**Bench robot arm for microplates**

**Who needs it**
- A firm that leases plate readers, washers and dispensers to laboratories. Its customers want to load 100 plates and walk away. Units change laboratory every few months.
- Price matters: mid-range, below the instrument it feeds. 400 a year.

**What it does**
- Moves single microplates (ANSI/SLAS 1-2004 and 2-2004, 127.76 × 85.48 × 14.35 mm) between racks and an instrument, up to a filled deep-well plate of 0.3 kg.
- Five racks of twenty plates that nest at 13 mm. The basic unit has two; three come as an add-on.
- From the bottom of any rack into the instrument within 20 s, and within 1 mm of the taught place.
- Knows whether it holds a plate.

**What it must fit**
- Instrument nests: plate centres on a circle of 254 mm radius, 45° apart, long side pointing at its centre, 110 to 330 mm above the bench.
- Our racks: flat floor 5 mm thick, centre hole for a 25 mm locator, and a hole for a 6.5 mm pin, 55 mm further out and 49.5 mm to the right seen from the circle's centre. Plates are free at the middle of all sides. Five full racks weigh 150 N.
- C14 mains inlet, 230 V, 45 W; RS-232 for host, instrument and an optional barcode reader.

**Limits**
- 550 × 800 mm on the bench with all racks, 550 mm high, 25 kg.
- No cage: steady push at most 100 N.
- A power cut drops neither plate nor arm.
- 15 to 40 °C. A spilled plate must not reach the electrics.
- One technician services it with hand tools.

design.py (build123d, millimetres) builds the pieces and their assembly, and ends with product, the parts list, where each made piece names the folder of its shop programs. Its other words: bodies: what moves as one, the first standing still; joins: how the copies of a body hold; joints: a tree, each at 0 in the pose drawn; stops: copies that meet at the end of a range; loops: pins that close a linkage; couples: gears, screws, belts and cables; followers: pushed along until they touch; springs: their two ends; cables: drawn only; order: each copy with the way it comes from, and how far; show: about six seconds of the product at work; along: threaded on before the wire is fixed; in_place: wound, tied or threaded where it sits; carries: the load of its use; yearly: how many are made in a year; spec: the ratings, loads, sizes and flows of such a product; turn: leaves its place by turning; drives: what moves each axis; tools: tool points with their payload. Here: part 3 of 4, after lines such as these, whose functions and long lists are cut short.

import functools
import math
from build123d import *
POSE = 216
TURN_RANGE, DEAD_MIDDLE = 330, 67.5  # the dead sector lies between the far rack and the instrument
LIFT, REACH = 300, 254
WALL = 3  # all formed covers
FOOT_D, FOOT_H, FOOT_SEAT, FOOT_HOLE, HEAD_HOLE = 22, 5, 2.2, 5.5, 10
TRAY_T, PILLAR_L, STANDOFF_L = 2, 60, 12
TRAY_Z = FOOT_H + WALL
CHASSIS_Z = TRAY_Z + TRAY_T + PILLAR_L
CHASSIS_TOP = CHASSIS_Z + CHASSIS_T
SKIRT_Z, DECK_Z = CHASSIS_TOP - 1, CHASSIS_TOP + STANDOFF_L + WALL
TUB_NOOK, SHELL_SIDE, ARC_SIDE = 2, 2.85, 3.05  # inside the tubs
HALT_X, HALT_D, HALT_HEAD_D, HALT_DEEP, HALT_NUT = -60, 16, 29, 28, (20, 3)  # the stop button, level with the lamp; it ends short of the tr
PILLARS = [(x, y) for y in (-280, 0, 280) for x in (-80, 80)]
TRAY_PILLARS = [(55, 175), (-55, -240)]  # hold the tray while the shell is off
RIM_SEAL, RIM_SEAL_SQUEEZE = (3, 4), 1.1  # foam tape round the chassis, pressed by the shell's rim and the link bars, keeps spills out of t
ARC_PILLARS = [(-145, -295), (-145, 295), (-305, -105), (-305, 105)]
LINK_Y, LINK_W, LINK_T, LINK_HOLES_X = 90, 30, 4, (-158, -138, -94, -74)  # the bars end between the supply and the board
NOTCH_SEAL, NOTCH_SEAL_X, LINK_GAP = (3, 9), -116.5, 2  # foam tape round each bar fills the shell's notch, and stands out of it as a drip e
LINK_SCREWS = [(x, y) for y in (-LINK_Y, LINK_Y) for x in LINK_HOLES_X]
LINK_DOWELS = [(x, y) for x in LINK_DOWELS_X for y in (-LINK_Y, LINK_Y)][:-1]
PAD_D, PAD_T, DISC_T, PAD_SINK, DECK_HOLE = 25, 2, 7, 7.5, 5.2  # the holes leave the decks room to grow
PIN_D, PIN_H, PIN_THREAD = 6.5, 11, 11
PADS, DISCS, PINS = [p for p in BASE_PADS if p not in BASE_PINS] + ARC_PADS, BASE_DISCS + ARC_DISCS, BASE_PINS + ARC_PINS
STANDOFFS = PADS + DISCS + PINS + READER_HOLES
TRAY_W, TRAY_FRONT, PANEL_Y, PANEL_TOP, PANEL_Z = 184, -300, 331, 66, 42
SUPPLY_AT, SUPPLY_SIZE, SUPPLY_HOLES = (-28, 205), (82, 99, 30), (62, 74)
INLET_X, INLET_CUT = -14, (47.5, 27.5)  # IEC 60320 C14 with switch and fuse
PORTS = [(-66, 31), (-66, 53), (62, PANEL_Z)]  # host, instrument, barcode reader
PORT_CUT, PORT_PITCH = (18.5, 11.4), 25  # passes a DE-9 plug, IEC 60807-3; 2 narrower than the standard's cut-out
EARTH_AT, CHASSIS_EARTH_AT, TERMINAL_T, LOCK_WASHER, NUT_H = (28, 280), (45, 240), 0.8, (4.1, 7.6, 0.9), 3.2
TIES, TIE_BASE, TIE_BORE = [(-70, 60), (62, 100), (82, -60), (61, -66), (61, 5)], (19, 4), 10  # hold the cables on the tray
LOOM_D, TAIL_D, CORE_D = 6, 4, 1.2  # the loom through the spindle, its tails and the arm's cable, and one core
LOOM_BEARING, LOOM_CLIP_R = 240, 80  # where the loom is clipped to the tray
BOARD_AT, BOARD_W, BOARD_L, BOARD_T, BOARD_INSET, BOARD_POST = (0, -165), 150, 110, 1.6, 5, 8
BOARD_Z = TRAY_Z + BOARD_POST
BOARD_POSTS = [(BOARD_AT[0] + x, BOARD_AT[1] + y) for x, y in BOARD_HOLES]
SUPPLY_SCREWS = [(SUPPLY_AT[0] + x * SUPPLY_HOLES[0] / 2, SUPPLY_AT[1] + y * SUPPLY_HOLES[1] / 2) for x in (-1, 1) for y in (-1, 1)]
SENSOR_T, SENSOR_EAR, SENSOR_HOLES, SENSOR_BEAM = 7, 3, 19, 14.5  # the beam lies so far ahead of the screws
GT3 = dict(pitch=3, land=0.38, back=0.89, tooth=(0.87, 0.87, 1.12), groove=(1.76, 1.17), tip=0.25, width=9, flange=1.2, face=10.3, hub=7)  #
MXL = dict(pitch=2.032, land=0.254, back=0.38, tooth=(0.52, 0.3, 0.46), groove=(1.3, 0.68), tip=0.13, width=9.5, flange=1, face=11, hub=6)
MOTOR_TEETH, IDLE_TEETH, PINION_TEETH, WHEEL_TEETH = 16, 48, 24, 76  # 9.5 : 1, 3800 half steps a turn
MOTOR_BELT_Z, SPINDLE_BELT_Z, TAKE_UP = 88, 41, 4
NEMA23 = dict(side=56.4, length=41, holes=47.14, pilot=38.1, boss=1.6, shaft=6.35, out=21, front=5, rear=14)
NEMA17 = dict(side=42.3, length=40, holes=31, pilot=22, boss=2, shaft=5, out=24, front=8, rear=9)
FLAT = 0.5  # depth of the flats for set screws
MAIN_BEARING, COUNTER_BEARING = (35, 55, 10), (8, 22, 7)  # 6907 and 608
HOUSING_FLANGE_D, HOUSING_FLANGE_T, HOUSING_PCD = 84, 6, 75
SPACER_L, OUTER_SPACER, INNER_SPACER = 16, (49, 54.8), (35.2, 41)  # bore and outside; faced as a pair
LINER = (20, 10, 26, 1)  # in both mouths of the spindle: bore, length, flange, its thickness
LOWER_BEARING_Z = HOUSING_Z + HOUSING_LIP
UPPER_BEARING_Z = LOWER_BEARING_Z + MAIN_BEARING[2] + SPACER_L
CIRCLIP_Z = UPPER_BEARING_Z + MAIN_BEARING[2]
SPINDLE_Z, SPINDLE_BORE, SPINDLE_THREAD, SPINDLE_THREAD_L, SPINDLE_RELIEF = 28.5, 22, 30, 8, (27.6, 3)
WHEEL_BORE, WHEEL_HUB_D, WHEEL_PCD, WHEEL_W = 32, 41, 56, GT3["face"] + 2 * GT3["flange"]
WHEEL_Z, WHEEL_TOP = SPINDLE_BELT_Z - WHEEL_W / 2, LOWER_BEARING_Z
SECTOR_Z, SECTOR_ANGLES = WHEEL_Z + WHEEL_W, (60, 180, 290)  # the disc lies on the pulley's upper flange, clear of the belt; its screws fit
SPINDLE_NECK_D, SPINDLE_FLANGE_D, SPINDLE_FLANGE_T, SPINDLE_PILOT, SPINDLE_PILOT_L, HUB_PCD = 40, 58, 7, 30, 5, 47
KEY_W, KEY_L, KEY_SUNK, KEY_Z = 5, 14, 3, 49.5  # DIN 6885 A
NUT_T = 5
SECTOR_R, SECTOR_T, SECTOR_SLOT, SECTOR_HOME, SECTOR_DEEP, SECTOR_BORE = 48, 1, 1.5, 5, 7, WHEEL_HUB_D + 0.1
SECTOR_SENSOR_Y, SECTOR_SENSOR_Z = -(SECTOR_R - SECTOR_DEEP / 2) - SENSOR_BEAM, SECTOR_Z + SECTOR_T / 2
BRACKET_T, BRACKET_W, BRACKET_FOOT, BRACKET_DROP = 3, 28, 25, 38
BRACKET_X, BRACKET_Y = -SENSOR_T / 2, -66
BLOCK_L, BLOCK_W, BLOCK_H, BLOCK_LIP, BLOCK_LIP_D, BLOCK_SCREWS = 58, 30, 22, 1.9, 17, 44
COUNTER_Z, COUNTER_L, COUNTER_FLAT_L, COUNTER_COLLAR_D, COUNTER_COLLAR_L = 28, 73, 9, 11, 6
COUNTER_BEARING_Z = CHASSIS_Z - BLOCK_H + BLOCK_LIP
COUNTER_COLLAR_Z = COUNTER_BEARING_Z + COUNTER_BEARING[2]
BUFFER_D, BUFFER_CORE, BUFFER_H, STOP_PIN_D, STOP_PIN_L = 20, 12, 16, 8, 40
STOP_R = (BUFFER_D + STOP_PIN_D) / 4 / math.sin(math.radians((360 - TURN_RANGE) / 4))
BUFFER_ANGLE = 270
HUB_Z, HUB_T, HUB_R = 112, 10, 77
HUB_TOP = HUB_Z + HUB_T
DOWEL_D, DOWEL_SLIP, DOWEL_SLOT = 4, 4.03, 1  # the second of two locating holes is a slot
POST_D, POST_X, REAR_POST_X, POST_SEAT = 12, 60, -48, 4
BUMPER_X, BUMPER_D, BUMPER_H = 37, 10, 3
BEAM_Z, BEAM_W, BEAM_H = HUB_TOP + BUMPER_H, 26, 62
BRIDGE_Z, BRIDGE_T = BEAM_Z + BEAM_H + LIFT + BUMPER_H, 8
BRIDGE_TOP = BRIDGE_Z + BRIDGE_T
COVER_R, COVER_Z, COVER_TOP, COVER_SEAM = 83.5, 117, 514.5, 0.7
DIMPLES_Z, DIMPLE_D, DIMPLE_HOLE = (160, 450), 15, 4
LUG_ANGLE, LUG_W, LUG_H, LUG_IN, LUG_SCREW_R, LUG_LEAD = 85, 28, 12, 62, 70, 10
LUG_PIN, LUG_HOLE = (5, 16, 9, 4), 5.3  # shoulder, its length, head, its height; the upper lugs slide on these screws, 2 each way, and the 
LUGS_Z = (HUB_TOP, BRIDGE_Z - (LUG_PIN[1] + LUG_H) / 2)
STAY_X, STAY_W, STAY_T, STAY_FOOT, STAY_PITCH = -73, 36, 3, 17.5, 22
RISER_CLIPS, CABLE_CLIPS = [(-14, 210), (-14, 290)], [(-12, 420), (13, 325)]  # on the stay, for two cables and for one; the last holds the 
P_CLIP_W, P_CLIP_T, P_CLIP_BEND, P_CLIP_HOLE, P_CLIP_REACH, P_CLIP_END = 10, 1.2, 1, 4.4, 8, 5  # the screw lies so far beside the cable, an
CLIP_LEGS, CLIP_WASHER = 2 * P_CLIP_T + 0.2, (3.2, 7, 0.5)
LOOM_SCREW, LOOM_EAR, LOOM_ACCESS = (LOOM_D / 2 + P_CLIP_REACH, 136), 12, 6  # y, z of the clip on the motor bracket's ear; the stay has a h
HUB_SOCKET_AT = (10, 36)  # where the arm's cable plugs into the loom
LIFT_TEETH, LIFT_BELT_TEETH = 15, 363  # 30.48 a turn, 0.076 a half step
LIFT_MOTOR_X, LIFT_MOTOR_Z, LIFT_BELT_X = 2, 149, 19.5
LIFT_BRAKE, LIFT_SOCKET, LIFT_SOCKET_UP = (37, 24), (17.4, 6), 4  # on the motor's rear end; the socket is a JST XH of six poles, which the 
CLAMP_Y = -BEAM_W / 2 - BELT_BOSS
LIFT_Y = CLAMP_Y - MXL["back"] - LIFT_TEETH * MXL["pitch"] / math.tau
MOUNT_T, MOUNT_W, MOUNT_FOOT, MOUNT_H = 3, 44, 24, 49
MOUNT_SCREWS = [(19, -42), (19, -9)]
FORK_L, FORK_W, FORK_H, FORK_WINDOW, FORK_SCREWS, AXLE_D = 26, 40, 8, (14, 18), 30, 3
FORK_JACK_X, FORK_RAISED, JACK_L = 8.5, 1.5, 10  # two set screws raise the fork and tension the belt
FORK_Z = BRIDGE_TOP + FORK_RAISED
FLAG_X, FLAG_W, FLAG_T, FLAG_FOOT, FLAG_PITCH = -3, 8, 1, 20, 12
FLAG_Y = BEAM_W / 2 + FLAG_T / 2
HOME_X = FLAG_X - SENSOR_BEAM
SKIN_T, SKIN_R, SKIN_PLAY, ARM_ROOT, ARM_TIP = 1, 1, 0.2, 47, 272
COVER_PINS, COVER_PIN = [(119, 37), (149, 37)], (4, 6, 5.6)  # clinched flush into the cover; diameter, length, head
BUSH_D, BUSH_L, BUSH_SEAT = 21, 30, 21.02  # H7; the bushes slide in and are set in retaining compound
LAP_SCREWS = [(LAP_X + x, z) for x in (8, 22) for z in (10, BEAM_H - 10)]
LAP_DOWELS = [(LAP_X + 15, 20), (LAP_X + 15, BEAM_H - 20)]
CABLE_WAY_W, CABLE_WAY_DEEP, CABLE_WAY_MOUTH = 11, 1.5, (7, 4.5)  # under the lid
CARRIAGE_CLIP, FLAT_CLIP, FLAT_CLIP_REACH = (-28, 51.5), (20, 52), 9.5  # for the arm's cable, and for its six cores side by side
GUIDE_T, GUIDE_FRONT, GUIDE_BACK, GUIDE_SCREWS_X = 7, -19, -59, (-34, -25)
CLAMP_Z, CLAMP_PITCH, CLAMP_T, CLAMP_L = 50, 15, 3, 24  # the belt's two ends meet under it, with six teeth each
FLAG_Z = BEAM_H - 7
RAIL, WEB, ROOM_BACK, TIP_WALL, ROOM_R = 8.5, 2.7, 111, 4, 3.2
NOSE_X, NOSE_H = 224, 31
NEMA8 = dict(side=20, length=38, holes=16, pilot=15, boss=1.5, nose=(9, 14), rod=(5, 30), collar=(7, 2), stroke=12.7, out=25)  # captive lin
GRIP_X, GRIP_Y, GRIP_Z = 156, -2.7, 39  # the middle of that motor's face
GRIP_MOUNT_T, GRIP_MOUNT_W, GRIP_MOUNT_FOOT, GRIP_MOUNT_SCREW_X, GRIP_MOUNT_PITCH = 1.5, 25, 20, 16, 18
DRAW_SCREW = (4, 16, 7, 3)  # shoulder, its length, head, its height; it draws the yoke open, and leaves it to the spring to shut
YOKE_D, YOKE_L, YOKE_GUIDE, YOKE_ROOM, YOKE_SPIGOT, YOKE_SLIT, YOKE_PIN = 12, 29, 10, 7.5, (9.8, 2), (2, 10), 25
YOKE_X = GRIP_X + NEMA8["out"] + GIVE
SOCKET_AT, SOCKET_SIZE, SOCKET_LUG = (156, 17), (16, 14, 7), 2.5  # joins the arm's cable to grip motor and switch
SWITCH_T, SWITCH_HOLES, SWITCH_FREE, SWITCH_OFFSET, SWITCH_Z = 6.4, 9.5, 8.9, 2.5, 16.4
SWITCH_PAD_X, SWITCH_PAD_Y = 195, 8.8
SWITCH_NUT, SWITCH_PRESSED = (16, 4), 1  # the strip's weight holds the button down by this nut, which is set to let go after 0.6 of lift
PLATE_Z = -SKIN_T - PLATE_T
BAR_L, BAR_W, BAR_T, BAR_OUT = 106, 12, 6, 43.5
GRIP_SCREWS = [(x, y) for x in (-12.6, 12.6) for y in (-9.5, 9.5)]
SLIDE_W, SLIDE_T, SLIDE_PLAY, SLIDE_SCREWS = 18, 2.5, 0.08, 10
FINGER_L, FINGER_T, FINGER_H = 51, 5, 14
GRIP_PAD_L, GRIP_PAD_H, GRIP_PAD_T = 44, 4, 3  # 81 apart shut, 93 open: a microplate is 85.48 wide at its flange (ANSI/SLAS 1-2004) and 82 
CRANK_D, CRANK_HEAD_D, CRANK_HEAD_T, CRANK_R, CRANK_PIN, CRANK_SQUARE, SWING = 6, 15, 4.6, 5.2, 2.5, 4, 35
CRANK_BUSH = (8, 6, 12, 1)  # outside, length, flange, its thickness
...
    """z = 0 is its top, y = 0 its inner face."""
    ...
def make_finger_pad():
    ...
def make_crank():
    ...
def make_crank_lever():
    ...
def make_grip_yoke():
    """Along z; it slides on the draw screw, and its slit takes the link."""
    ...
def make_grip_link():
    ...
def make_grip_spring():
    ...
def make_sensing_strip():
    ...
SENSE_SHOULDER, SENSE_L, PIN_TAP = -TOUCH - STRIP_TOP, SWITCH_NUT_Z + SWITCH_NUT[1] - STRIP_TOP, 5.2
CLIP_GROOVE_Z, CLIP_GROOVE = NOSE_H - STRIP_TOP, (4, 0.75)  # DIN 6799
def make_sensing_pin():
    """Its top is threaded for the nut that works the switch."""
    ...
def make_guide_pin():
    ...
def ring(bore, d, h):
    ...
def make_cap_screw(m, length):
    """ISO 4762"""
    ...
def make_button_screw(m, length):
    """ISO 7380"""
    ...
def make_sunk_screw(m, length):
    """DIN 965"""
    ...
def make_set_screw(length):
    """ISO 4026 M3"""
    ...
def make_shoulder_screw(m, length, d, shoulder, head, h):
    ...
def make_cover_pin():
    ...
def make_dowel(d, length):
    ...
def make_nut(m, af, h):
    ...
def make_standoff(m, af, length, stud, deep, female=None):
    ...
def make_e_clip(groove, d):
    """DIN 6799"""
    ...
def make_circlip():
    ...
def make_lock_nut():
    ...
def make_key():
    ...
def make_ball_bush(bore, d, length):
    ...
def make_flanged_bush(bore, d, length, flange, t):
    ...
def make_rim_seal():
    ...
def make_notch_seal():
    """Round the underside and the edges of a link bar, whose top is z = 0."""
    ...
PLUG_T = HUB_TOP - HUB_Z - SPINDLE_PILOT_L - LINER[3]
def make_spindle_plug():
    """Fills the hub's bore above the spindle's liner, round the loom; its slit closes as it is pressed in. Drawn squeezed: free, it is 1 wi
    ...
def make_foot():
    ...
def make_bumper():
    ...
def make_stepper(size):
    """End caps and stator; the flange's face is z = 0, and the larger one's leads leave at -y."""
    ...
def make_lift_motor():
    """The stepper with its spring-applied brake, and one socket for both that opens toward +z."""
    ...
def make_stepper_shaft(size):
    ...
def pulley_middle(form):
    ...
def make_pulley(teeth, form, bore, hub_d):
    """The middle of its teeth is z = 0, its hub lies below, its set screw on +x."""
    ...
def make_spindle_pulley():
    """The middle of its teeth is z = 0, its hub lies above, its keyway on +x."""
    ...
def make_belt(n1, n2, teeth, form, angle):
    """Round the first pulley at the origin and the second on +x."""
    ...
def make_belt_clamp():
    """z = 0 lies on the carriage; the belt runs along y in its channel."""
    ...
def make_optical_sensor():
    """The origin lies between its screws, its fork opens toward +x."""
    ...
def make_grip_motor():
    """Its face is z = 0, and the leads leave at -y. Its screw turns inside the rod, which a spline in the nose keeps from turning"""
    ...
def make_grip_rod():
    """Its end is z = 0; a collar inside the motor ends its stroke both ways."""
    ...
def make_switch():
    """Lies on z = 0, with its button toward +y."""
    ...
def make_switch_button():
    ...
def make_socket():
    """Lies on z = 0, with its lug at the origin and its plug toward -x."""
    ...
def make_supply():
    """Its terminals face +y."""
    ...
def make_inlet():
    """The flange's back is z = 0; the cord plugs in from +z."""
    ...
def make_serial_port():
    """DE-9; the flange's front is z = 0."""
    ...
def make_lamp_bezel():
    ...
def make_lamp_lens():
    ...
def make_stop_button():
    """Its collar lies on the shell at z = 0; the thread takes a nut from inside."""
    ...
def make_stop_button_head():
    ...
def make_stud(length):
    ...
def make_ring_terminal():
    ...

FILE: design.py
@functools.cache
def make_p_clip(d):
    """For a cable of diameter d, which runs along y, on the +x side of its screw."""
    t, reach = P_CLIP_T, d / 2 + P_CLIP_REACH
    r, b = (d + t) / 2, P_CLIP_BEND + t / 2  # to the middle of the band: the loop, the upper leg's bend
    loop, leg = r + t / 2, CLIP_LEGS - t / 2
    fall = math.degrees(math.asin((loop - leg - b) / (r + b)))
    knee = reach - polar(r + b, fall)[0]
    with BuildPart() as band:
        with BuildLine(Plane.XZ) as path:
            Line((-P_CLIP_END, t / 2), (reach, t / 2))
            CenterArc((reach, loop), r, -90, 270 + fall)
            CenterArc((knee, leg + b), b, fall, -90 - fall)
            Line((knee, leg), (-P_CLIP_END, leg))
        with BuildSketch(Plane.YZ.offset(-P_CLIP_END)):
            with Locations((0, t / 2)):
                Rectangle(P_CLIP_W, t)
        sweep(path=path.line)
        Hole(P_CLIP_HOLE / 2)
        fillet(band.edges().filter_by(Axis.Z).group_by(Axis.X)[0], 0.4 * P_CLIP_W)  # the legs' rounded ends
    return band.part


def make_flat_clip():
    """Presses six cores side by side on z = 0; they run along x, on the +y side of its screw."""
    with BuildPart() as clip:
        with Locations((0, -P_CLIP_END, 0)):
            Box(P_CLIP_W, FLAT_CLIP_REACH + 2 * P_CLIP_END, CLIP_LEGS, align=(Align.CENTER, Align.MIN, Align.MIN))
        with Locations((0, FLAT_CLIP_REACH, 0)):
            Box(P_CLIP_W, 6 * CORE_D + 0.3, CORE_D, align=LOW, mode=Mode.SUBTRACT)
        Hole(CLEAR[3] / 2)
    return clip.part


def make_cable_tie():
    """A base on z = 0 with its tie; the cables run along y."""
    side, h = TIE_BASE
    with BuildPart() as tie:
        Box(side, side, h, align=LOW)
        with Locations(Location((0, 0, h + TIE_BORE / 2 + 0.2), (90, 0, 0))):
            Cylinder(TIE_BORE / 2 + 1, 3.6)
            Cylinder(TIE_BORE / 2, 3.6, mode=Mode.SUBTRACT)
    return tie.part


# ================================================================ assembly

COLUMN = Rot(0, 0, POSE)
ARM = COLUMN * Pos(0, 0, BEAM_Z)
GRIPPER = ARM * Pos(REACH, 0, 0)
HALVES = [GRIPPER, GRIPPER * Rot(0, 0, 180)]
CRANK = GRIPPER * Rot(0, 0, SWING)
COUNTER = Pos(0, COUNTER_Y, 0) * Rot(0, 0, COUNTER_ANGLE)
TURN_ROTOR = Pos(TURN_MOTOR_X, COUNTER_Y, 0) * Rot(0, 0, meshed(*MOTOR_STAGE, COUNTER_ANGLE)[1])
LIFT_AXIS = COLUMN * Plane((LIFT_BELT_X, LIFT_Y, LIFT_MOTOR_Z), x_dir=UP, z_dir=EAST).location
GRIP_MOTOR = ARM * on(EAST, GRIP_X, [(GRIP_Y, GRIP_Z)])[0]
YOKE = GRIP_MOTOR * Pos(0, 0, YOKE_X - GRIP_X)
SWITCH = ARM * on(SOUTH, SWITCH_PAD_Y, [SWITCH_AT])[0]
BUTTON_AT = (SWITCH_AT[0] + SWITCH_OFFSET, SWITCH_PAD_Y - SWITCH_T / 2, SWITCH_NUT_Z)
LAMP = Pos(0, 0, FOOT_H) * Plane(LAMP_AT, z_dir=LAMP_WAY).location
HALT = Pos(0, 0, FOOT_H) * Plane(HALT_AT, z_dir=LAMP_WAY).location
SET_SCREW = lambda form, shaft: on(EAST, shaft / 2 - FLAT + 4, [(0, form["hub"] / 2 - pulley_middle(form))])[0]
PULLEYS = [TURN_ROTOR * Pos(0, 0, MOTOR_BELT_Z), COUNTER * Pos(0, 0, MOTOR_BELT_Z) * Rot(180, 0, 0), COUNTER * Pos(0, 0, SPINDLE_BELT_Z), LIFT_AXIS]
PULLEY_SIZES = [(MOTOR_TEETH, GT3, NEMA23["shaft"], 14), (IDLE_TEETH, GT3, COUNTER_BEARING[0], 20), (PINION_TEETH, GT3, COUNTER_BEARING[0], 18), (LIFT_TEETH, MXL, NEMA17["shaft"], 13)]
WASHER_T, HEAVY_WASHER = 0.8, (4.3, 12, 1.6)
TRAY_CLIP = Pos(*LOOM_STUD, TRAY_Z + TRAY_T) * Rot(0, 0, LOOM_BEARING + 90)
EAR_CLIP = COLUMN * on(WEST, LIFT_MOTOR_X, [LOOM_SCREW])[0] * Rot(0, 0, 180)
PAIR_CLIPS = [COLUMN * p for p in on(EAST, STAY_X, RISER_CLIPS)]
SINGLE_CLIPS = [COLUMN * p for p in on(EAST, STAY_X, CABLE_CLIPS)] + [ARM * on(NORTH, BEAM_W / 2, [CARRIAGE_CLIP])[0]]
CORE_CLIP = ARM * on(NORTH, BEAM_W / 2, [FLAT_CLIP])[0]
CLIPS = [EAR_CLIP, *PAIR_CLIPS, *SINGLE_CLIPS, CORE_CLIP]
SOCKETS = [ARM * on(SOUTH, BEAM_W / 2 - WEB, [SOCKET_AT])[0], COLUMN * Pos(*HUB_SOCKET_AT, HUB_TOP)]
FORK = COLUMN * Pos(LIFT_BELT_X, LIFT_Y, FORK_Z)
EARTH_STACK = TERMINAL_T + LOCK_WASHER[2] + NUT_H  # the inlet's earth has a nut of its own, under those of supply and chassis
EARTH_TERMINALS = [Pos(*EARTH_AT, TRAY_Z + TRAY_T + z) * Rot(0, 0, turn) for z, turn in ((0, 90), (EARTH_STACK, 200), (EARTH_STACK + TERMINAL_T, 300))] + \
    [on(DOWN, CHASSIS_Z, [CHASSIS_EARTH_AT])[0] * Rot(0, 0, 270)]
EARTH_WASHERS = [EARTH_TERMINALS[k] * Pos(0, 0, TERMINAL_T) for k in (0, 2, 3)]


if __name__ == "__main__":
    cap, button, sunk = make_cap_screw, make_button_screw, make_sunk_screw
    nut, set_screw, jack, socket, nut_bar = make_nut(4, 7, NUT_H), make_set_screw(4), make_set_screw(JACK_L), make_socket(), make_nut_bar()
    pillar, arc_pillar = make_standoff(4, 7, PILLAR_L, 8, 12), make_standoff(4, 7, PILLAR_L + TRAY_T, 8, 12)
    standoff, jack_screw, board_post = make_standoff(4, 7, STANDOFF_L, 8, 10), make_standoff(3, 4.75, 4.75, 5, 4, 2.85), ring(3, 4.2, BOARD_POST)
    foot, link_bar, rack_pad, disc, rack_pin = make_foot(), make_link_bar(), make_rack_pad(), make_locating_disc(), make_rack_pin()
    main_inner, main_outer = ring(MAIN_BEARING[0], 41, MAIN_BEARING[2]), ring(41.6, *MAIN_BEARING[1:])
    counter_inner, counter_outer = ring(COUNTER_BEARING[0], 12.5, COUNTER_BEARING[2]), ring(13.1, *COUNTER_BEARING[1:])
    main_bearings = on(UP, LOWER_BEARING_Z, [(0, 0)]) + on(UP, UPPER_BEARING_Z, [(0, 0)])
    counter_bearings = [Pos(0, COUNTER_Y, z) for z in (COUNTER_BEARING_Z, COUNTER_COLLAR_Z + COUNTER_COLLAR_L)]
    port, sensor, post, lug, bumper = make_serial_port(), make_optical_sensor(), make_post(), make_cover_lug(), make_bumper()
    bush, guide_bush = make_ball_bush(POST_D, BUSH_D, BUSH_L), make_ball_bush(GUIDE_PIN_D, *GUIDE_BUSH)
    crank_bush, liner = make_flanged_bush(CRANK_D, *CRANK_BUSH), make_flanged_bush(LINER[0], SPINDLE_BORE, *LINER[1:])
    bar, slide, finger, finger_pad = make_gripper_bar(), make_finger_slide(), make_finger(), make_finger_pad()
    idler = LIFT_AXIS * Pos(IDLER_Z - LIFT_MOTOR_Z, 0, 0) * Rot(0, 0, meshed(*LIFT_STAGE, 0)[1])
    link_angle = math.degrees(math.atan2(LEVER_PIN[1] - LINK_PIN[1], LEVER_PIN[0] - LINK_PIN[0]))
    side = BEAM_W / 2

    assembly = Compound(children=[
        Pos(0, 0, CHASSIS_Z) * make_chassis(),  # Chassis-1
        Pos(0, 0, SKIRT_Z) * make_deck_cover(),  # Deck cover-1
        Pos(0, 0, FOOT_H) * make_base_shell(),  # Base shell-1
        Pos(0, 0, CHASSIS_Z - RIM_SEAL_SQUEEZE) * make_rim_seal(),  # Rim seal-1
        Pos(0, 0, CHASSIS_Z) * make_expansion_chassis(),  # Expansion chassis-1
        Pos(0, 0, SKIRT_Z) * make_expansion_cover(),  # Expansion cover-1
        Pos(0, 0, FOOT_H) * make_expansion_shell(),  # Expansion shell-1
        *[Pos(LINK_X, y, CHASSIS_Z - LINK_T) * link_bar for y in (-LINK_Y, LINK_Y)],  # Link bar
        *[Pos(NOTCH_SEAL_X, y, CHASSIS_Z) * make_notch_seal() for y in (-LINK_Y, LINK_Y)],  # Notch seal
        *[p * cap(4, 12) for p in on(DOWN, CHASSIS_Z - LINK_T, LINK_SCREWS)],  # Link screw
        *[p * make_dowel(DOWEL_D, 12) for p in on(UP, CHASSIS_Z - LINK_T, LINK_DOWELS)],  # Link dowel
        *[p * pillar for p in on(DOWN, CHASSIS_Z, PILLARS + TRAY_PILLARS)],  # Base pillar
        *[p * arc_pillar for p in on(DOWN, CHASSIS_Z, ARC_PILLARS)],  # Expansion pillar
        *[p * foot for p in on(UP, FOOT_H, PILLARS + ARC_PILLARS)],  # Foot
        *[p * button(4, 12) for p in on(DOWN, FOOT_H - FOOT_SEAT, PILLARS + ARC_PILLARS)],  # Foot screw
        *[p * standoff for p in on(UP, CHASSIS_TOP, STANDOFFS)],  # Pad standoff
        *[p * rack_pad for p in on(UP, DECK_Z, PADS + PINS)],  # Rack pad
        *[p * sunk(4, 12) for p in on(UP, DECK_Z + PAD_T, PADS)],  # Pad screw
        *[p * disc for p in on(UP, DECK_Z, DISCS)],  # Locating disc
        *[p * sunk(4, 16) for p in on(UP, DECK_Z + DISC_T, DISCS)],  # Disc screw
        *[p * rack_pin for p in on(UP, DECK_Z + PAD_T, PINS)],  # Rack pin
        LAMP * make_lamp_bezel(),  # Lamp bezel-1
        LAMP * make_lamp_lens(),  # Lamp lens-1
        HALT * make_stop_button(),  # Stop button-1
        HALT * make_stop_button_head(),  # Stop button head-1
        HALT * Pos(0, 0, -SHELL_SIDE - HALT_NUT[1]) * make_nut(HALT_D, *HALT_NUT),  # Stop button nut-1

        Pos(0, 0, TRAY_Z) * make_tray(),  # Electronics tray-1
        *[p * button(4, 10) for p in on(DOWN, TRAY_Z, TRAY_PILLARS)],  # Tray screw
        Pos(*SUPPLY_AT, TRAY_Z + TRAY_T) * make_supply(),  # Power supply-1
        *[p * button(3, 4) for p in on(DOWN, TRAY_Z, SUPPLY_SCREWS)],  # Supply screw
        on(NORTH, PANEL_Y, [(INLET_X, PANEL_Z)])[0] * make_inlet(),  # Mains inlet-1
        *[p * port for p in on(NORTH, PANEL_Y - TRAY_T, PORTS)],  # Serial port
        *[p * jack_screw for p in on(NORTH, PANEL_Y, [(x + s * PORT_PITCH / 2, z) for x, z in PORTS for s in (-1, 1)])],  # Jack screw
        Pos(*EARTH_AT, TRAY_Z) * make_stud(15),  # Earth stud-1
        *[p * make_ring_terminal() for p in EARTH_TERMINALS],  # Earth terminal
        *[p * ring(*LOCK_WASHER) for p in EARTH_WASHERS],  # Earth washer
        *[p * Pos(0, 0, LOCK_WASHER[2]) * nut for p in EARTH_WASHERS[:2]],  # Earth nut
        EARTH_WASHERS[2] * Pos(0, 0, LOCK_WASHER[2]) * button(4, 10),  # Chassis earth screw-1
        *[p * make_cable_tie() for p in on(UP, TRAY_Z + TRAY_T, TIES)],  # Cable tie
        Pos(*LOOM_STUD, TRAY_Z) * make_stud(10),  # Loom stud-1
        *[p * make_p_clip(LOOM_D) for p in (TRAY_CLIP, EAR_CLIP)],  # Loom clip
        TRAY_CLIP * Pos(0, 0, CLIP_LEGS) * ring(4.3, 9, WASHER_T),  # Loom washer-1
        TRAY_CLIP * Pos(0, 0, CLIP_LEGS + WASHER_T) * nut,  # Loom nut-1

        *[p * board_post for p in on(UP, TRAY_Z, BOARD_POSTS)],  # Board standoff
        Pos(*BOARD_AT, BOARD_Z) * make_controller_board(),  # Controller board-1
        *[p * button(3, 6) for p in on(UP, BOARD_Z + BOARD_T, BOARD_POSTS)],  # Board screw

        Pos(0, 0, CHASSIS_TOP) * make_spindle_housing(),  # Spindle housing-1
        *[p * cap(4, 12) for p in on(UP, CHASSIS_TOP + HOUSING_FLANGE_T, circle_of(HOUSING_PCD))],  # Housing screw
        *[p * main_outer for p in main_bearings],  # Main bearing outer ring
        *[p * main_inner for p in main_bearings],  # Main bearing inner ring
        Pos(0, 0, UPPER_BEARING_Z - SPACER_L) * make_outer_spacer(),  # Outer spacer-1
        Pos(0, 0, UPPER_BEARING_Z - SPACER_L) * make_inner_spacer(),  # Inner spacer-1
        Pos(0, 0, CIRCLIP_Z) * make_circlip(),  # Housing circlip-1
        COLUMN * Pos(0, 0, HUB_Z) * make_spindle(),  # Spindle-1
        *[p * liner for p in on(DOWN, SPINDLE_Z, [(0, 0)]) + on(UP, HUB_Z + SPINDLE_PILOT_L, [(0, 0)])],  # Spindle liner
        COLUMN * Pos(WHEEL_BORE / 2 - KEY_SUNK, 0, KEY_Z) * make_key(),  # Pulley key-1
        COLUMN * Pos(0, 0, SPINDLE_BELT_Z) * make_spindle_pulley(),  # Spindle pulley-1
        Pos(0, 0, WHEEL_Z - NUT_T) * make_lock_nut(),  # Spindle lock nut, thread lock-1
        COLUMN * Pos(0, 0, SECTOR_Z) * make_sector_disc(),  # Sector disc-1
        *[COLUMN * p * button(3, 6) for p in on(UP, SECTOR_Z + SECTOR_T, SECTOR_HOLES)],  # Sector screw, thread lock
        Pos(BRACKET_X, BRACKET_Y, CHASSIS_Z) * make_sensor_bracket(),  # Sensor bracket-1
        *[p * button(4, 10) for p in on(DOWN, CHASSIS_Z - BRACKET_T, BRACKET_SCREWS)],  # Bracket screw
        on(EAST, BRACKET_X, [(SECTOR_SENSOR_Y, SECTOR_SENSOR_Z)])[0] * sensor,  # Sector sensor-1
        *[p * button(3, 6) for p in on(EAST, BRACKET_X + SENSOR_EAR, SECTOR_SCREWS)],  # Sector sensor screw
        Pos(*polar(STOP_R, BUFFER_ANGLE), CHASSIS_TOP) * ring(6.1, BUFFER_CORE, BUFFER_H),  # Turn buffer core-1
        Pos(*polar(STOP_R, BUFFER_ANGLE), CHASSIS_TOP + 0.5) * ring(BUFFER_CORE, BUFFER_D, BUFFER_H - 1),  # Turn buffer-1
        Pos(*polar(STOP_R, BUFFER_ANGLE), CHASSIS_TOP + BUFFER_H) * cap(6, 25),  # Buffer screw-1
        Pos(0, COUNTER_Y, CHASSIS_Z - BLOCK_H) * make_counter_block(),  # Countershaft block-1
        *[p * ring(*HEAVY_WASHER) for p in on(DOWN, CHASSIS_Z - BLOCK_H, BLOCK_HOLES)],  # Block washer
        *[p * cap(4, 30) for p in on(DOWN, CHASSIS_Z - BLOCK_H - HEAVY_WASHER[2], BLOCK_HOLES)],  # Block screw
        *[p * counter_outer for p in counter_bearings],  # Counter bearing outer ring
        *[p * counter_inner for p in counter_bearings],  # Counter bearing inner ring
        Pos(0, COUNTER_Y, COUNTER_COLLAR_Z) * make_counter_spacer(),  # Counter spacer-1
        COUNTER * Pos(0, 0, COUNTER_Z) * make_countershaft(),  # Countershaft-1
        Pos(TURN_MOTOR_X, COUNTER_Y, CHASSIS_Z) * make_stepper(NEMA23),  # Turn motor-1
        TURN_ROTOR * Pos(0, 0, CHASSIS_Z) * make_stepper_shaft(NEMA23),  # Turn motor shaft-1
        *[p * cap(4, 20) for p in on(DOWN, CHASSIS_Z - NEMA23["front"], TURN_MOTOR_SCREWS)],  # Turn motor screw, thread lock
        *[p * nut_bar for p in on(UP, CHASSIS_TOP, NUT_BARS)],  # Motor nut bar
        PULLEYS[0] * make_pulley(*PULLEY_SIZES[0]),  # Motor pulley-1
        PULLEYS[1] * make_pulley(*PULLEY_SIZES[1]),  # Large counter pulley-1
        PULLEYS[2] * make_pulley(*PULLEY_SIZES[2]),  # Small counter pulley-1
        PULLEYS[3] * make_pulley(*PULLEY_SIZES[3]),  # Lift pulley-1
        *[p * SET_SCREW(*size[1:3]) * set_screw for p, size in zip(PULLEYS, PULLEY_SIZES)],  # Pulley set screw, thread lock
        Pos(0, COUNTER_Y, MOTOR_BELT_Z) * make_belt(*MOTOR_STAGE, COUNTER_ANGLE),  # Motor belt-1
        Pos(0, 0, SPINDLE_BELT_Z) * Rot(0, 0, 90) * make_belt(*SPINDLE_STAGE, POSE - 90),  # Spindle belt-1

        COLUMN * Pos(0, 0, HUB_Z) * make_hub(),  # Hub-1
        COLUMN * Pos(0, 0, HUB_TOP - PLUG_T) * make_spindle_plug(),  # Spindle plug-1
        *[COLUMN * p * cap(4, 12) for p in on(UP, HUB_TOP - 4.5, circle_of(HUB_PCD))],  # Hub screw
        COLUMN * Pos(*HUB_DOWEL, HUB_Z - 6) * make_dowel(DOWEL_D, 12),  # Hub dowel-1
        COLUMN * Pos(*STOP_PIN_AT, HUB_TOP - STOP_PIN_L) * make_dowel(STOP_PIN_D, STOP_PIN_L),  # Stop pin-1
        *[COLUMN * p * post for p in on(UP, HUB_TOP - POST_SEAT, POSTS)],  # Post
        *[COLUMN * p * cap(6, 16) for p in on(DOWN, HUB_Z, POSTS) + on(UP, BRIDGE_TOP, POSTS)],  # Post screw
        *[COLUMN * p * bumper for p in on(DOWN, HUB_TOP, [(BUMPER_X, 0)]) + on(UP, BRIDGE_Z, [(BUMPER_X, 0)])],  # Lift bumper
        COLUMN * Pos(0, 0, BRIDGE_Z) * make_top_bridge(),  # Top bridge-1
        COLUMN * Pos(STAY_X, 0, HUB_TOP) * make_stay(),  # Stay-1
        *[COLUMN * p * button(4, 10) for p in on(UP, HUB_TOP + STAY_T, STAY_SCREWS) + on(WEST, STAY_X - STAY_T, [(y, BRIDGE_Z + z) for y, z in STAY_TOP_SCREWS])],  # Stay screw, thread lock
        COLUMN * Pos(LIFT_MOTOR_X, LIFT_Y, HUB_TOP) * make_lift_motor_bracket(),  # Lift motor bracket-1
        *[COLUMN * p * button(4, 10) for p in on(UP, HUB_TOP + MOUNT_T, MOUNT_SCREWS)],  # Mount screw
        COLUMN * on(EAST, LIFT_MOTOR_X, [(LIFT_Y, LIFT_MOTOR_Z)])[0] * Rot(0, 0, 90) * make_lift_motor(),  # Lift motor-1
        LIFT_AXIS * Pos(0, 0, LIFT_MOTOR_X - LIFT_BELT_X) * make_stepper_shaft(NEMA17),  # Lift motor shaft-1
        *[COLUMN * p * button(3, 6) for p in on(EAST, LIFT_MOTOR_X + MOUNT_T, LIFT_MOTOR_SCREWS)],  # Lift motor screw, thread lock
        LIFT_AXIS * make_belt(*LIFT_STAGE, 0),  # Lift belt-1
        FORK * make_idler_fork(),  # Idler fork-1
        *[COLUMN * p * button(3, 16) for p in on(UP, FORK_Z + FORK_H, FORK_HOLES)],  # Fork screw
        *[FORK * p * jack for p in on(UP, JACK_L - FORK_RAISED, FORK_JACKS)],  # Tension screw, thread lock
        idler * make_pulley(LIFT_TEETH, MXL, 5.1, 0),  # Idler wheel-1
        idler * Pos(0, 0, 0.1 - FORK_WINDOW[0] / 2) * ring(AXLE_D, 5, FORK_WINDOW[0] - 0.2),  # Idler inner race-1
        idler * Pos(0, 0, FORK_L / 2) * cap(AXLE_D, 25),  # Idler axle, thread lock-1
        COLUMN * Pos(HOME_X, FLAG_Y, BRIDGE_TOP) * sensor,  # Lift home sensor-1
        *[COLUMN * p * cap(3, 10) for p in on(UP, BRIDGE_TOP + SENSOR_EAR, HOME_SCREWS)],  # Home sensor screw
        *[p * make_p_clip(2 * TAIL_D) for p in PAIR_CLIPS],  # Riser clip
        *[p * make_p_clip(TAIL_D) for p in SINGLE_CLIPS],  # Cable clip
        CORE_CLIP * make_flat_clip(),  # Flat clip-1
        *[p * Pos(0, 0, CLIP_LEGS) * ring(*CLIP_WASHER) for p in CLIPS],  # Clip washer
        *[p * Pos(0, 0, CLIP_LEGS + CLIP_WASHER[2]) * button(3, 6) for p in CLIPS],  # Clip screw
        *[p * socket for p in SOCKETS],  # Socket
        SOCKETS[0] * Pos(0, 0, SOCKET_LUG) * button(2.5, 5),  # Arm socket screw-1
        SOCKETS[1] * Pos(0, 0, SOCKET_LUG) * button(2.5, 8),  # Hub socket screw-1
        COLUMN * Pos(0, 0, COVER_Z) * make_front_cover(),  # Front column cover-1
        COLUMN * Rot(0, 0, 180) * Pos(0, 0, COVER_Z) * make_rear_cover(),  # Rear column cover-1
        *[COLUMN * Rot(0, 0, s * LUG_ANGLE) * Pos(LUG_SCREW_R, 0, z + LUG_H * (s < 0)) * Rot(90 - 90 * s, 0, 0) * lug for z in LUGS_Z for s in (-1, 1)],  # Cover lug
        *[COLUMN * p * ring(4.3, 9, WASHER_T) for p in on(UP, HUB_TOP + LUG_H, LUG_SCREWS)],  # Lug washer
        *[COLUMN * p * cap(4, 20) for p in on(UP, HUB_TOP + LUG_H + WASHER_T, LUG_SCREWS)],  # Lug screw
        *[COLUMN * p * make_shoulder_screw(4, 8, *LUG_PIN) for p in on(DOWN, BRIDGE_Z, LUG_SCREWS)],  # Lug shoulder screw, thread lock
        *[COLUMN * p * button(3, 6) for p in on(WEST, STAY_X - STAY_T - WALL, [(0, z) for z in DIMPLES_Z])],  # Rear cover screw

        ARM * make_carriage(),  # Carriage-1
        *[ARM * Pos(POST_X, 0, BEAM_H - k * BUSH_L) * bush for k in (2, 1)],  # Ball bush
        ARM * Pos(REAR_POST_X, 0, BEAM_H - GUIDE_T) * make_rear_guide(),  # Rear guide-1
        *[ARM * p * cap(3, 10) for p in on(UP, BEAM_H - 3.2, [(x, 0) for x in GUIDE_SCREWS_X])],  # Guide screw
        ARM * on(SOUTH, CLAMP_Y, [(LIFT_BELT_X, CLAMP_Z)])[0] * make_belt_clamp(),  # Belt clamp-1
        *[ARM * p * button(2.5, 10) for p in on(SOUTH, CLAMP_Y - make_belt_clamp().bounding_box().max.Z, CLAMP_SCREWS)],  # Clamp screw, thread lock
        ARM * on(SOUTH, side + FLAG_T, [(FLAG_X, FLAG_Z)])[0] * make_home_flag(),  # Home flag-1
        *[ARM * p * button(3, 6) for p in on(NORTH, side + FLAG_T, FLAG_SCREWS)],  # Flag screw
        ARM * make_arm_spine(),  # Arm spine-1
        *[ARM * p * cap(4, 16) for p in on(SOUTH, 4.5 - side, LAP_SCREWS)],  # Lap screw
        *[ARM * p * make_dowel(DOWEL_D, 16) for p in on(SOUTH, 9, LAP_DOWELS)],  # Lap dowel
        ARM * make_arm_cover(),  # Arm cover-1
        *[ARM * p * make_cover_pin() for p in on(NORTH, side + SKIN_T, COVER_PINS)],  # Cover pin
        ARM * on(SOUTH, -side, [(0, 0)])[0] * make_arm_lid(),  # Arm lid-1
        *[ARM * p * button(2.5, 5) for p in on(NORTH, side + SKIN_T, ARM_SCREWS[:2]) + on(SOUTH, -side - SKIN_T, ARM_SCREWS)],  # Arm screw
        ARM * Pos(GRIP_X, GRIP_Y, GRIP_Z) * make_grip_motor_bracket(),  # Grip motor bracket-1
        *[ARM * p * button(2.5, 4) for p in on(SOUTH, side - WEB - GRIP_MOUNT_T, GRIP_MOUNT_SCREWS)],  # Grip bracket screw, thread lock
        GRIP_MOTOR * make_grip_motor(),  # Grip motor-1
        GRIP_MOTOR * Pos(0, 0, NEMA8["out"]) * make_grip_rod(),  # Grip motor rod-1
        *[GRIP_MOTOR * p * cap(2, 4) for p in on(UP, GRIP_MOUNT_T, square_of(NEMA8["holes"]))],  # Grip motor screw, thread lock
        GRIP_MOTOR * Pos(0, 0, NEMA8["boss"]) * make_grip_spring(),  # Grip spring-1
        GRIP_MOTOR * Pos(0, 0, NEMA8["out"]) * make_shoulder_screw(3, 6, *DRAW_SCREW),  # Draw screw, thread lock-1
        YOKE * make_grip_yoke(),  # Grip yoke-1
        ARM * Pos(*LINK_PIN, GRIP_Z - YOKE_D / 2) * make_dowel(3, YOKE_D),  # Yoke pin-1
        ARM * Pos(*LINK_PIN, GRIP_Z) * Rot(0, 0, link_angle) * make_grip_link(),  # Grip link-1
        ARM * Pos(*LEVER_PIN, LEVER_Z + LEVER_T) * make_shoulder_screw(2, 4, 3, 2, 5, 2),  # Link shoulder screw, thread lock-1
        SWITCH * make_switch(),  # Contact switch-1
        ARM * Pos(*BUTTON_AT) * make_switch_button(),  # Contact switch button-1
        *[ARM * p * cap(2, 10) for p in on(SOUTH, SWITCH_PAD_Y - SWITCH_T, SWITCH_SCREWS)],  # Switch screw

        *[GRIPPER * p * crank_bush for p in on(DOWN, 0, [(0, 0)]) + on(UP, NOSE_H, [(0, 0)])],  # Crank bush
        CRANK * Pos(0, 0, CRANK_Z) * make_crank(),  # Crank-1
        *[CRANK * p * make_dowel(CRANK_PIN, 6) for p in on(UP, CRANK_Z - 2.6, circle_of(2 * CRANK_R, 2, 0))],  # Crank pin
        CRANK * Pos(0, 0, LEVER_Z) * make_crank_lever(),  # Crank lever-1
        CRANK * Pos(0, 0, LEVER_Z + LEVER_T) * ring(2.2, 6, 0.5),  # Lever washer-1
        CRANK * Pos(0, 0, LEVER_Z + LEVER_T + 0.5) * cap(2, 4),  # Lever screw, thread lock-1
        GRIPPER * Pos(0, 0, PLATE_Z) * make_gripper_plate(),  # Gripper plate-1
        *[p * Pos(0, 0, PLATE_Z) * bar for p in HALVES],  # Gripper bar
        *[GRIPPER * p * cap(2.5, 16) for p in on(DOWN, PLATE_Z - BAR_T + 2.7, GRIP_SCREWS)],  # Gripper screw
        *[p * Pos(0, 0, PLATE_Z - SLIDE_PLAY - SLIDE_T) * slide for p in HALVES],  # Finger slide
        *[p * Pos(0, BAR_OUT, PLATE_Z) * finger for p in HALVES],  # Finger
        *[p * q * sunk(2, 6) for p in HALVES for q in on(UP, PLATE_Z - SLIDE_PLAY, FINGER_SCREWS)],  # Finger screw, thread lock
        *[p * on(SOUTH, BAR_OUT, [(0, PLATE_Z - FINGER_H + GRIP_PAD_H / 2 + 0.2)])[0] * finger_pad for p in HALVES],  # Finger pad
        GRIPPER * Pos(0, 0, STRIP_Z) * make_sensing_strip(),  # Sensing strip-1
        GRIPPER * Pos(SENSE_X, 0, STRIP_TOP) * make_sensing_pin(),  # Sensing pin-1
        GRIPPER * Pos(SENSE_X, 0, SWITCH_NUT_Z) * ring(SENSE_STEM, *SWITCH_NUT),  # Switch nut, thread lock-1
        *[GRIPPER * Pos(GUIDE_PIN_X, 0, k * GUIDE_BUSH[1]) * guide_bush for k in (1, 0)],  # Guide bush
        GRIPPER * Pos(GUIDE_PIN_X, 0, STRIP_TOP) * make_guide_pin(),  # Guide pin-1
        GRIPPER * Pos(GUIDE_PIN_X, 0, NOSE_H) * Rot(0, 0, 90) * make_e_clip(CLIP_GROOVE, 9),  # Guide pin clip-1
        *[GRIPPER * p * button(2.5, 5) for p in on(DOWN, STRIP_TOP - STRIP_T, [(SENSE_X, 0), (GUIDE_PIN_X, 0)])],  # Strip screw, thread lock
    ])


# ================================================================ product

def col(x, y, z):
    """A point or direction of the column's frame, in the product's."""
    return [round(v, 4) for v in (*(COLUMN * Pos(x, y, z)).position,)]


def arm(x, y, z):
    return col(x, y, BEAM_Z + z)


def copies(name, last, first=1):
    return [f"{name}-{k}" for k in range(first, last + 1)]


def one(*names):
    return [f"{name}-1" for name in names]


def thread(male, d, start, end, pitch=None):
    return {"male": male, "d": d, "pitch": pitch or PITCH[d], "from": list(start), "to": list(end)}


def made(name, material, finish, **more):
    return {name: {"folder": name.lower().replace(" ", "_"), "material": material, "finish": finish, **more}}


def unit(name, material, finish, grams, **more):
    return {"bought": name, "material": material, "finish": finish, "grams": grams, **more}


def sunk_unit(m, length, grams):
    return unit(f"countersunk screw DIN 965 M{m} x {length}, cross recess", "stainless steel", "stainless steel", grams, threads=[thread(True, m, (0, 0, -0.45 * m), (0, 0, -length))])


def standoff_unit(m, length, stud, deep, grams):
    return unit(f"hexagon standoff M{m} x {length}, male-female", "brass", "nickel", grams,
                threads=[thread(True, m, (0, 0, 0), (0, 0, -stud)), thread(False, m, (0, 0, length), (0, 0, length - deep))])


def pulley_unit(name, size, grams):
    z = size[1]["hub"] / 2 - pulley_middle(size[1])
    return unit(f"timing pulley {name}, {size[0]} teeth, bore {size[2]}", "aluminium 6061", "aluminium", grams, threads=[thread(False, 3, (size[2] / 2, 0, z), (size[3] / 2, 0, z))])


def put(names, way=UP, travel=30, **more):
    return {"put": [names] if isinstance(names, str) else names, "from": list(way), "travel": travel, **more}


def each(names, way=UP, travel=30):
    return [put(name, way, travel) for name in names]


def group(name, *steps):
    return {"group": name, "steps": list(steps)}


def hinge(name, base, body, at, axis=UP, **more):
    return {"name": name, "type": "hinge", "on": base, "moves": body, "at": list(at), "axis": list(axis), **more}


def slides(name, body, at, axis, travel, base="arm", **more):
    return {"name": name, "type": "slide", "on": base, "moves": body, "at": at, "axis": list(axis), "range": [0, travel], **more}


def cable(d, finish, *legs):
    """legs: (body, corners). The cable runs straight between the corners and rounds them, at five diameters where there is room; from one leg to the next it hangs free."""
    through = []
    for body, corners in legs:
        row = [Vector(*p) for p in corners]
        runs = [b - a for a, b in zip(row, row[1:])]
        bends = [0, *[math.tan(math.radians(a.get_angle(b)) / 2) for a, b in zip(runs, runs[1:])], 0]
        radii = [0.98 * run.length / max(a + b, 0.2 * run.length / d) for run, a, b in zip(runs, bends, bends[1:])]
        way = [(row[0], runs[0])]
        for k in range(1, len(runs)):
            cut = max(bends[k] * min(radii[k - 1:k + 1]), 0.1)
            way += [(row[k] - runs[k - 1].normalized() * cut, runs[k - 1]), (row[k] + runs[k].normalized() * cut, runs[k])]
        through += [[body, [round(v, 2) for v in p], [round(v, 3) for v in u.normalized()]] for p, u in way + [(row[-1], runs[-1])]]
    return {"d": d, "finish": finish, "through": through}


ALU, SHEET_ALU, ZINC_SHEET, ACETAL, STAINLESS = "aluminium 6061-T6", "aluminium 5052-H32", "galvanised steel DX51D", "acetal (POM)", "stainless steel 303"
BEIGE, WHITE, BLACK, SILVER = "#cbc7bb plastic", "white plastic", "#17171a anodised aluminium", "#c9cbd0 anodised aluminium"
FORWARD, BACK, LEFT, RIGHT = col(1, 0, 0), col(-1, 0, 0), col(0, 1, 0), col(0, -1, 0)
TURN_ENDS = [DEAD_MIDDLE + (360 - TURN_RANGE) / 2 - POSE, DEAD_MIDDLE + (360 + TURN_RANGE) / 2 - POSE]
TURN_MOTOR = "NEMA 23 stepper motor, 56 x 41, D shaft 6.35, 0.55 N m, 2 A"
LIFT_MOTOR = "NEMA 17 stepper motor, 42 x 40, D shaft 5, 0.42 N m, 1.7 A, with spring-applied brake 0.25 N m, 24 V 5 W"
GRIP_ACTUATOR = "NEMA 8 captive linear stepper actuator, 20 x 38, lead 2, stroke 12.7, 30 N, 0.6 A, continuous duty"
SWITCH_NAME = "subminiature microswitch 20 x 10 x 6.4, 0.1 A, 0.25 N"
SENSOR = unit("slotted optical sensor (photo interrupter) 5 V, gap 5, with keyed plug", "pbt", "black plastic", 3)
BUFFER = "stop roller 20 x 16, polyurethane bonded on a steel sleeve, bore 6"
STOP_BUTTON = "latching stop button, hole 16, head 29, break contact 30 V DC 2 A, with nut"
SCREWS = {
    "ISO4762 M2x4": ["Lever screw, thread lock", "Grip motor screw, thread lock"], "ISO4762 M2x10": ["Switch screw"], "ISO4762 M2.5x16": ["Gripper screw"],
    "ISO4762 M3x10": ["Guide screw", "Home sensor screw"], "ISO4762 M4x12": ["Link screw", "Housing screw", "Hub screw"], "ISO4762 M4x16": ["Lap screw"],
    "ISO4762 M4x20": ["Turn motor screw, thread lock", "Lug screw"], "ISO4762 M4x30": ["Block screw"], "ISO4762 M6x16": ["Post screw"], "ISO4762 M6x25": ["Buffer screw"], "ISO4762 M3x25": ["Idler axle, thread lock"],
    "ISO7380 M2.5x4": ["Grip bracket screw, thread lock"], "ISO7380 M2.5x5": ["Arm screw", "Strip screw, thread lock", "Arm socket screw"], "ISO7380 M2.5x8": ["Hub socket screw"],
    "ISO7380 M2.5x10": ["Clamp screw, thread lock"], "ISO7380 M3x4": ["Supply screw"], "ISO7380 M3x16": ["Fork screw"],
    "ISO7380 M3x6": ["Board screw", "Sector screw, thread lock", "Sector sensor screw", "Lift motor screw, thread lock", "Rear cover screw", "Flag screw", "Clip screw"],
    "ISO7380 M4x10": ["Chassis earth screw", "Bracket screw", "Stay screw, thread lock", "Mount screw", "Tray screw"], "ISO7380 M4x12": ["Foot screw"],
    "ISO4026 M3x4": ["Pulley set screw, thread lock"], "ISO4026 M3x10": ["Tension screw, thread lock"],
    "ISO4032 M4": ["Earth nut", "Loom nut"], "ISO7089 M4": ["Loom washer", "Lug washer"], "ISO7089 M3": ["Clip washer"], "DIN6799 4": ["Guide pin clip"],
    "ISO2338 2.5x6": ["Crank pin"], "ISO2338 4x12": ["Hub dowel", "Link dowel"], "ISO2338 4x16": ["Lap dowel"], "STANDOFF M3x8": ["Board standoff"], "STUD M4x15": ["Earth stud"], "STUD M4x10": ["Loom stud"],
    "BEARING 608": ["Counter bearing outer ring", "Counter bearing inner ring"],
}
BOARD_TOP = BOARD_Z + BOARD_T
# Where each plug stands on the controller board, from the board's middle
PLUGS = {"supply": (-55, 47), "grip": (-17, 47), "lift": (17, 47), "turn": (45, 47), "sector": (-67, 22), "home": (-67, 4),
         "lamp": (45, -47), "stop": (-15, -47), "host": (67, 25), "instrument": (67, 5), "barcode": (67, -15)}


def plug(name, up=0):
    return (BOARD_AT[0] + PLUGS[name][0], BOARD_AT[1] + PLUGS[name][1], BOARD_TOP + up)


def terminal(k, out=0):
    """Of the supply: live, neutral, earth, minus, plus."""
    return (SUPPLY_AT[0] - 9.5 * (k - 2), SUPPLY_AT[1] + SUPPLY_SIZE[1] / 2 - 6 + out, TRAY_Z + TRAY_T + 18.5)


def tab(x, z, out=0):
    return (INLET_X + x, PANEL_Y - 31 - out, PANEL_Z + z)


def barrel(k, out=0):
    """Of an earth terminal."""
    return tuple((EARTH_TERMINALS[k] * Pos(15 + out, 0, 2)).position)


def tied(k, dx, dz, way):
    """Two points on a cable that passes a tie along y."""
    return [(TIES[k][0] + dx, TIES[k][1] + way * dy, TRAY_Z + TRAY_T + TIE_BASE[1] + TIE_BORE / 2 + dz) for dy in (-14, 14)]


def on_tray(r):
    """A point of the loom where it lies on the tray."""
    return (*polar(r, LOOM_BEARING), TRAY_Z + TRAY_T + P_CLIP_T + LOOM_D / 2)

def to_board(name, d, fork, up):
    """A tail from the loom's lower end, which turns off so far past the clip and comes down on its plug from so high."""
    return cable(d, "grey plastic", ("base", [on_tray(LOOM_CLIP_R + P_CLIP_W / 2), on_tray(LOOM_CLIP_R + fork), plug(name, up), plug(name)]))


def to_port(k, name, dx, dz):
    x, z = PORTS[k]
    far = [(TIES[1][0] + dx, 140 + 4 * k, 18), (-88 + 4 * k, 140 + 4 * k, 18), (-90, 245, z), (x, 262, z)] if x < 0 else [(82, 150, 20), (82, 240, 24), (x, 262, z)]
    return cable(3.5, "grey plastic", ("base", [plug(name), plug(name, 18 + 5 * k), (82 + dx, -102, 30 + dz), *tied(2, dx, dz, 1), (91 + dx, -20, 19 + dz), (91 + dx, 24, 19 + dz), *tied(1, dx, dz, 1),
                                                *far, (x, PANEL_Y - 12, z)]))


def to_arm_socket(up):
    """A core of the arm's cable, so far above the middle of the six."""
    flat = [(2, 19.5, CORES_Z), (11, CORES_Y, CORES_Z), (28, CORES_Y, CORES_Z), (30, 17, 36), (27, 16, BEAM_H / 2), (27, WAY_Y, BEAM_H / 2),
            (ROOM_BACK + 4.5, WAY_Y, BEAM_H / 2), (ROOM_BACK + 4.5, 6.8, SOCKET_AT[1]), (SOCKET_AT[0] - 15, 6.8, SOCKET_AT[1])]
    return cable(CORE_D, "grey plastic", ("arm", [arm(TAIL_X, TAIL_Y, 57), arm(TAIL_X, TAIL_Y, 62), arm(-8, 19.5, 62), *[arm(x, y, z + up) for x, y, z in flat]]))


CLIP_OUT, CLIP_REACH = TAIL_D / 2 + P_CLIP_T, TAIL_D / 2 + P_CLIP_REACH
LOOM_X, LOOM_TOP = LIFT_MOTOR_X - P_CLIP_T - LOOM_D / 2, LOOM_SCREW[1] + P_CLIP_W / 2
RISE_X, RISE_Y, LOOP_Y, LOOP_Z = STAY_X + CLIP_OUT, CABLE_CLIPS[0][0] + CLIP_REACH, CABLE_CLIPS[1][0] + CLIP_REACH, CABLE_CLIPS[1][1]  # the cables' way on the stay
TAIL_X, TAIL_Y, WAY_Y = CARRIAGE_CLIP[0] + CLIP_REACH, BEAM_W / 2 + CLIP_OUT, (CABLE_WAY_DEEP - BEAM_W) / 2
MOTOR_PLUG = (LIFT_MOTOR_X - NEMA17["length"] + NEMA17["rear"] - 4, LIFT_Y + (NEMA17["side"] + LIFT_SOCKET[1]) / 2, LIFT_MOTOR_Z + LIFT_SOCKET_UP)
SOCKET_X, SOCKET_Y, SOCKET_Z = HUB_SOCKET_AT[0] - 8, HUB_SOCKET_AT[1], HUB_TOP + SOCKET_SIZE[2] / 2  # where the loom enters the hub's socket
CORES_Y, CORES_Z = (BEAM_W + CORE_D) / 2, FLAT_CLIP[1] - FLAT_CLIP_REACH

product = {
    "name": "Twister microplate handling robot arm",
    "yearly": 400,
    "pieces": {
        **made("Chassis", ALU, BLACK), **made("Expansion chassis", ALU, BLACK),
        **made("Deck cover", "ABS", BEIGE), **made("Expansion cover", "ABS", BEIGE),
        **made("Base shell", "ABS V0", BEIGE), **made("Expansion shell", "ABS", BEIGE),
        **made("Link bar", "mild steel S235", "zinc steel"),
        **made("Rack pad", ACETAL, WHITE), **made("Locating disc", ACETAL, WHITE),
        **made("Rack pin", "stainless steel 420", "stainless steel", threads=[thread(True, 4, (0, 0, -PIN_NECK), (0, 0, -PIN_THREAD))]),
        **made("Electronics tray", ZINC_SHEET, "zinc steel"), **made("Controller board", "FR4", "green plastic"),
        **made("Spindle housing", ALU, "aluminium"), **made("Outer spacer", ALU, "aluminium"), **made("Inner spacer", ALU, "aluminium"),
        **made("Spindle", "steel C45", "blackened steel", threads=[thread(True, SPINDLE_THREAD, (0, 0, SPINDLE_Z - HUB_Z), (0, 0, SPINDLE_Z + SPINDLE_THREAD_L - HUB_Z), 1.5)]),
        **made("Sector disc", "stainless steel 304", "stainless steel"), **made("Sensor bracket", ZINC_SHEET, "zinc steel"), **made("Motor nut bar", "mild steel S235", "zinc steel"),
        **made("Countershaft block", ALU, "aluminium"), **made("Counter spacer", ALU, "aluminium"), **made("Countershaft", STAINLESS, "stainless steel"),
        **made("Hub", ALU, BLACK), **made("Post", "hardened shaft steel", "chrome"), **made("Top bridge", ALU, BLACK),
        **made("Stay", "steel DC01", "black paint"), **made("Lift motor bracket", "steel DC01", "black paint"), **made("Idler fork", ALU, BLACK),
        **made("Front column cover", "ABS", BEIGE), **made("Rear column cover", "ABS", BEIGE, inside="black paint"), **made("Cover lug", "ABS", "black plastic"),
        **made("Carriage", ALU, BLACK), **made("Rear guide", "phosphor bronze", "bronze"), **made("Grip motor bracket", ZINC_SHEET, "zinc steel"), **made("Home flag", "stainless steel 304", "stainless steel"),
        **made("Arm spine", ALU, SILVER), **made("Arm cover", SHEET_ALU, "#c3c4cb anodised aluminium"), **made("Arm lid", SHEET_ALU, "#c3c4cb anodised aluminium"),
        **made("Grip spring", "stainless steel 304", "stainless steel"), **made("Grip yoke", "brass C360", "brass"), **made("Grip link", "phosphor bronze", "bronze"),
        **made("Crank", STAINLESS, "stainless steel"), **made("Crank lever", "brass C360", "brass"),
        **made("Gripper plate", ACETAL, WHITE), **made("Gripper bar", ALU, SILVER), **made("Finger slide", STAINLESS, "stainless steel"),
        **made("Finger", ALU, SILVER), **made("Finger pad", "rubber", "black rubber"),
        **made("Sensing strip", "stainless spring steel 301", "stainless steel"), **made("Guide pin", "hardened shaft steel", "chrome"),
        **made("Sensing pin", STAINLESS, "stainless steel", threads=[thread(True, SENSE_STEM, (0, 0, SENSE_L), (0, 0, SENSE_L - SENSE_THREAD_L))]),
        **{name: {"bought": size} for size, names in SCREWS.items() for name in names},
        "Pad screw": sunk_unit(4, 12, 1.2), "Disc screw": sunk_unit(4, 16, 1.5), "Finger screw, thread lock": sunk_unit(2, 6, 0.15),
        "Link shoulder screw, thread lock": unit("shoulder screw 3 x 2, M2 x 4", "stainless steel", "stainless steel", 0.4, threads=[thread(True, 2, (0, 0, 0), (0, 0, -4))]),
        "Draw screw, thread lock": unit("shoulder screw 4 x 16, M3 x 6", "stainless steel", "stainless steel", 2.6, threads=[thread(True, 3, (0, 0, 0), (0, 0, -6))]),
        "Lug shoulder screw, thread lock": unit("shoulder screw 5 x 16, M4 x 8, 12.9", "alloy steel 12.9", "blackened steel", 4.7, threads=[thread(True, 4, (0, 0, 0), (0, 0, -8))]),
        "Switch nut, thread lock": unit("flat knurled nut M4, 16 x 4", "steel", "zinc steel", 5.5, threads=[thread(False, SENSE_STEM, (0, 0, 0), (0, 0, SWITCH_NUT[1]))]),
        "Cover pin": unit("self-clinching flush-head pin 4 x 6", "aluminium", SILVER, 0.2),
        "Block washer": unit("heavy washer DIN 7349 M4, 4.3 x 12 x 1.6", "steel", "zinc steel", 1.2),
        "Lever washer": unit("large washer M2, 2.2 x 6 x 0.5", "stainless steel", "stainless steel", 0.1),
        "Base pillar": standoff_unit(4, PILLAR_L, 8, 12, 21), "Expansion pillar": standoff_unit(4, PILLAR_L + TRAY_T, 8, 12, 22),
        "Pad standoff": standoff_unit(4, STANDOFF_L, 8, 10, 4),
        "Jack screw": unit("D-sub screw lock, 4-40 UNC inside, stud M3 x 5", "brass", "nickel", 0.8, threads=[thread(True, 3, (0, 0, 0), (0, 0, -5)), thread(False, 2.85, (0, 0, 4.75), (0, 0, 0.75), 0.635)]),
        "Stop pin": unit("hardened dowel pin 8 m6 x 40, steel, ISO 8734", "hardened steel", "ground steel", 15.7),
        "Yoke pin": unit("slotted spring pin ISO 8752 3 x 12, heavy duty", "spring steel", "blackened steel", 0.5),
        "Earth washer": unit("spring lock washer M4, DIN 127 B, 4.1 x 7.6 x 0.9", "spring steel", "zinc steel", 0.2),
        "Foot": unit("rubber foot 22 x 5 with moulded-in washer, screw hole M4", "rubber", "black rubber", 2.5),
        "Lift bumper": {"bought": "FOOT 10x3"},  # self-adhesive
        "Rim seal": unit("self-adhesive closed-cell EPDM foam tape 3 x 4", "foam", "black rubber", 3), "Notch seal": unit("self-adhesive closed-cell EPDM foam tape 3 x 9", "foam", "black rubber", 0.2),
        "Turn buffer": unit(BUFFER, "polyurethane rubber", "black rubber", 3.6), "Turn buffer core": unit(BUFFER, "steel", "zinc steel", 10.5),
        "Lamp bezel": unit("panel lamp 5 V, green LED 5 with resistor, press-in bezel, with plug", "pa6", "black plastic", 1),
        "Lamp lens": unit("panel lamp 5 V, green LED 5 with resistor, press-in bezel, with plug", "pc", "#0f5a32 plastic", 0.2),
        "Stop button": unit(STOP_BUTTON, "pa6", "yellow plastic", 10, threads=[thread(True, HALT_D, (0, 0, 0), (0, 0, -12), 1)]),
        "Stop button head": unit(STOP_BUTTON, "pa6", "red plastic", 8),
        "Stop button nut": unit(STOP_BUTTON, "pa6", "black plastic", 0.5, threads=[thread(False, HALT_D, (0, 0, 0), (0, 0, HALT_NUT[1]), 1)]),
        "Spindle plug": unit("closed-cell EPDM foam disc 31 x 4, slit, with hole 6", "foam", "black rubber", 0.4),
        "Power supply": unit("enclosed power supply 24 V 50 W, 2.2 A, 85-264 V AC, 99 x 82 x 30", "aluminium", "aluminium", 230,
                             threads=[thread(False, 3, (x - SUPPLY_AT[0], y - SUPPLY_AT[1], 0), (x - SUPPLY_AT[0], y - SUPPLY_AT[1], 2.6)) for x, y in SUPPLY_SCREWS]),
        "Mains inlet": unit("IEC appliance inlet with switch and fuse T1A, C14, 10 A, snap-in, 2 mm", "pa6", "black plastic", 30),
        "Serial port": unit("D-sub socket DE-9 with threaded inserts and lead", "steel", "nickel", 9,
                            threads=[thread(False, 3, (s * PORT_PITCH / 2, 0, 0), (s * PORT_PITCH / 2, 0, -3)) for s in (-1, 1)]),
        "Earth terminal": unit("ring terminal M4, 1.5 mm2", "copper", "tin", 0.8),
        "Main bearing outer ring": unit("ball bearing 6907-2Z, 35 x 55 x 10", "bearing steel", "ground steel", 50),
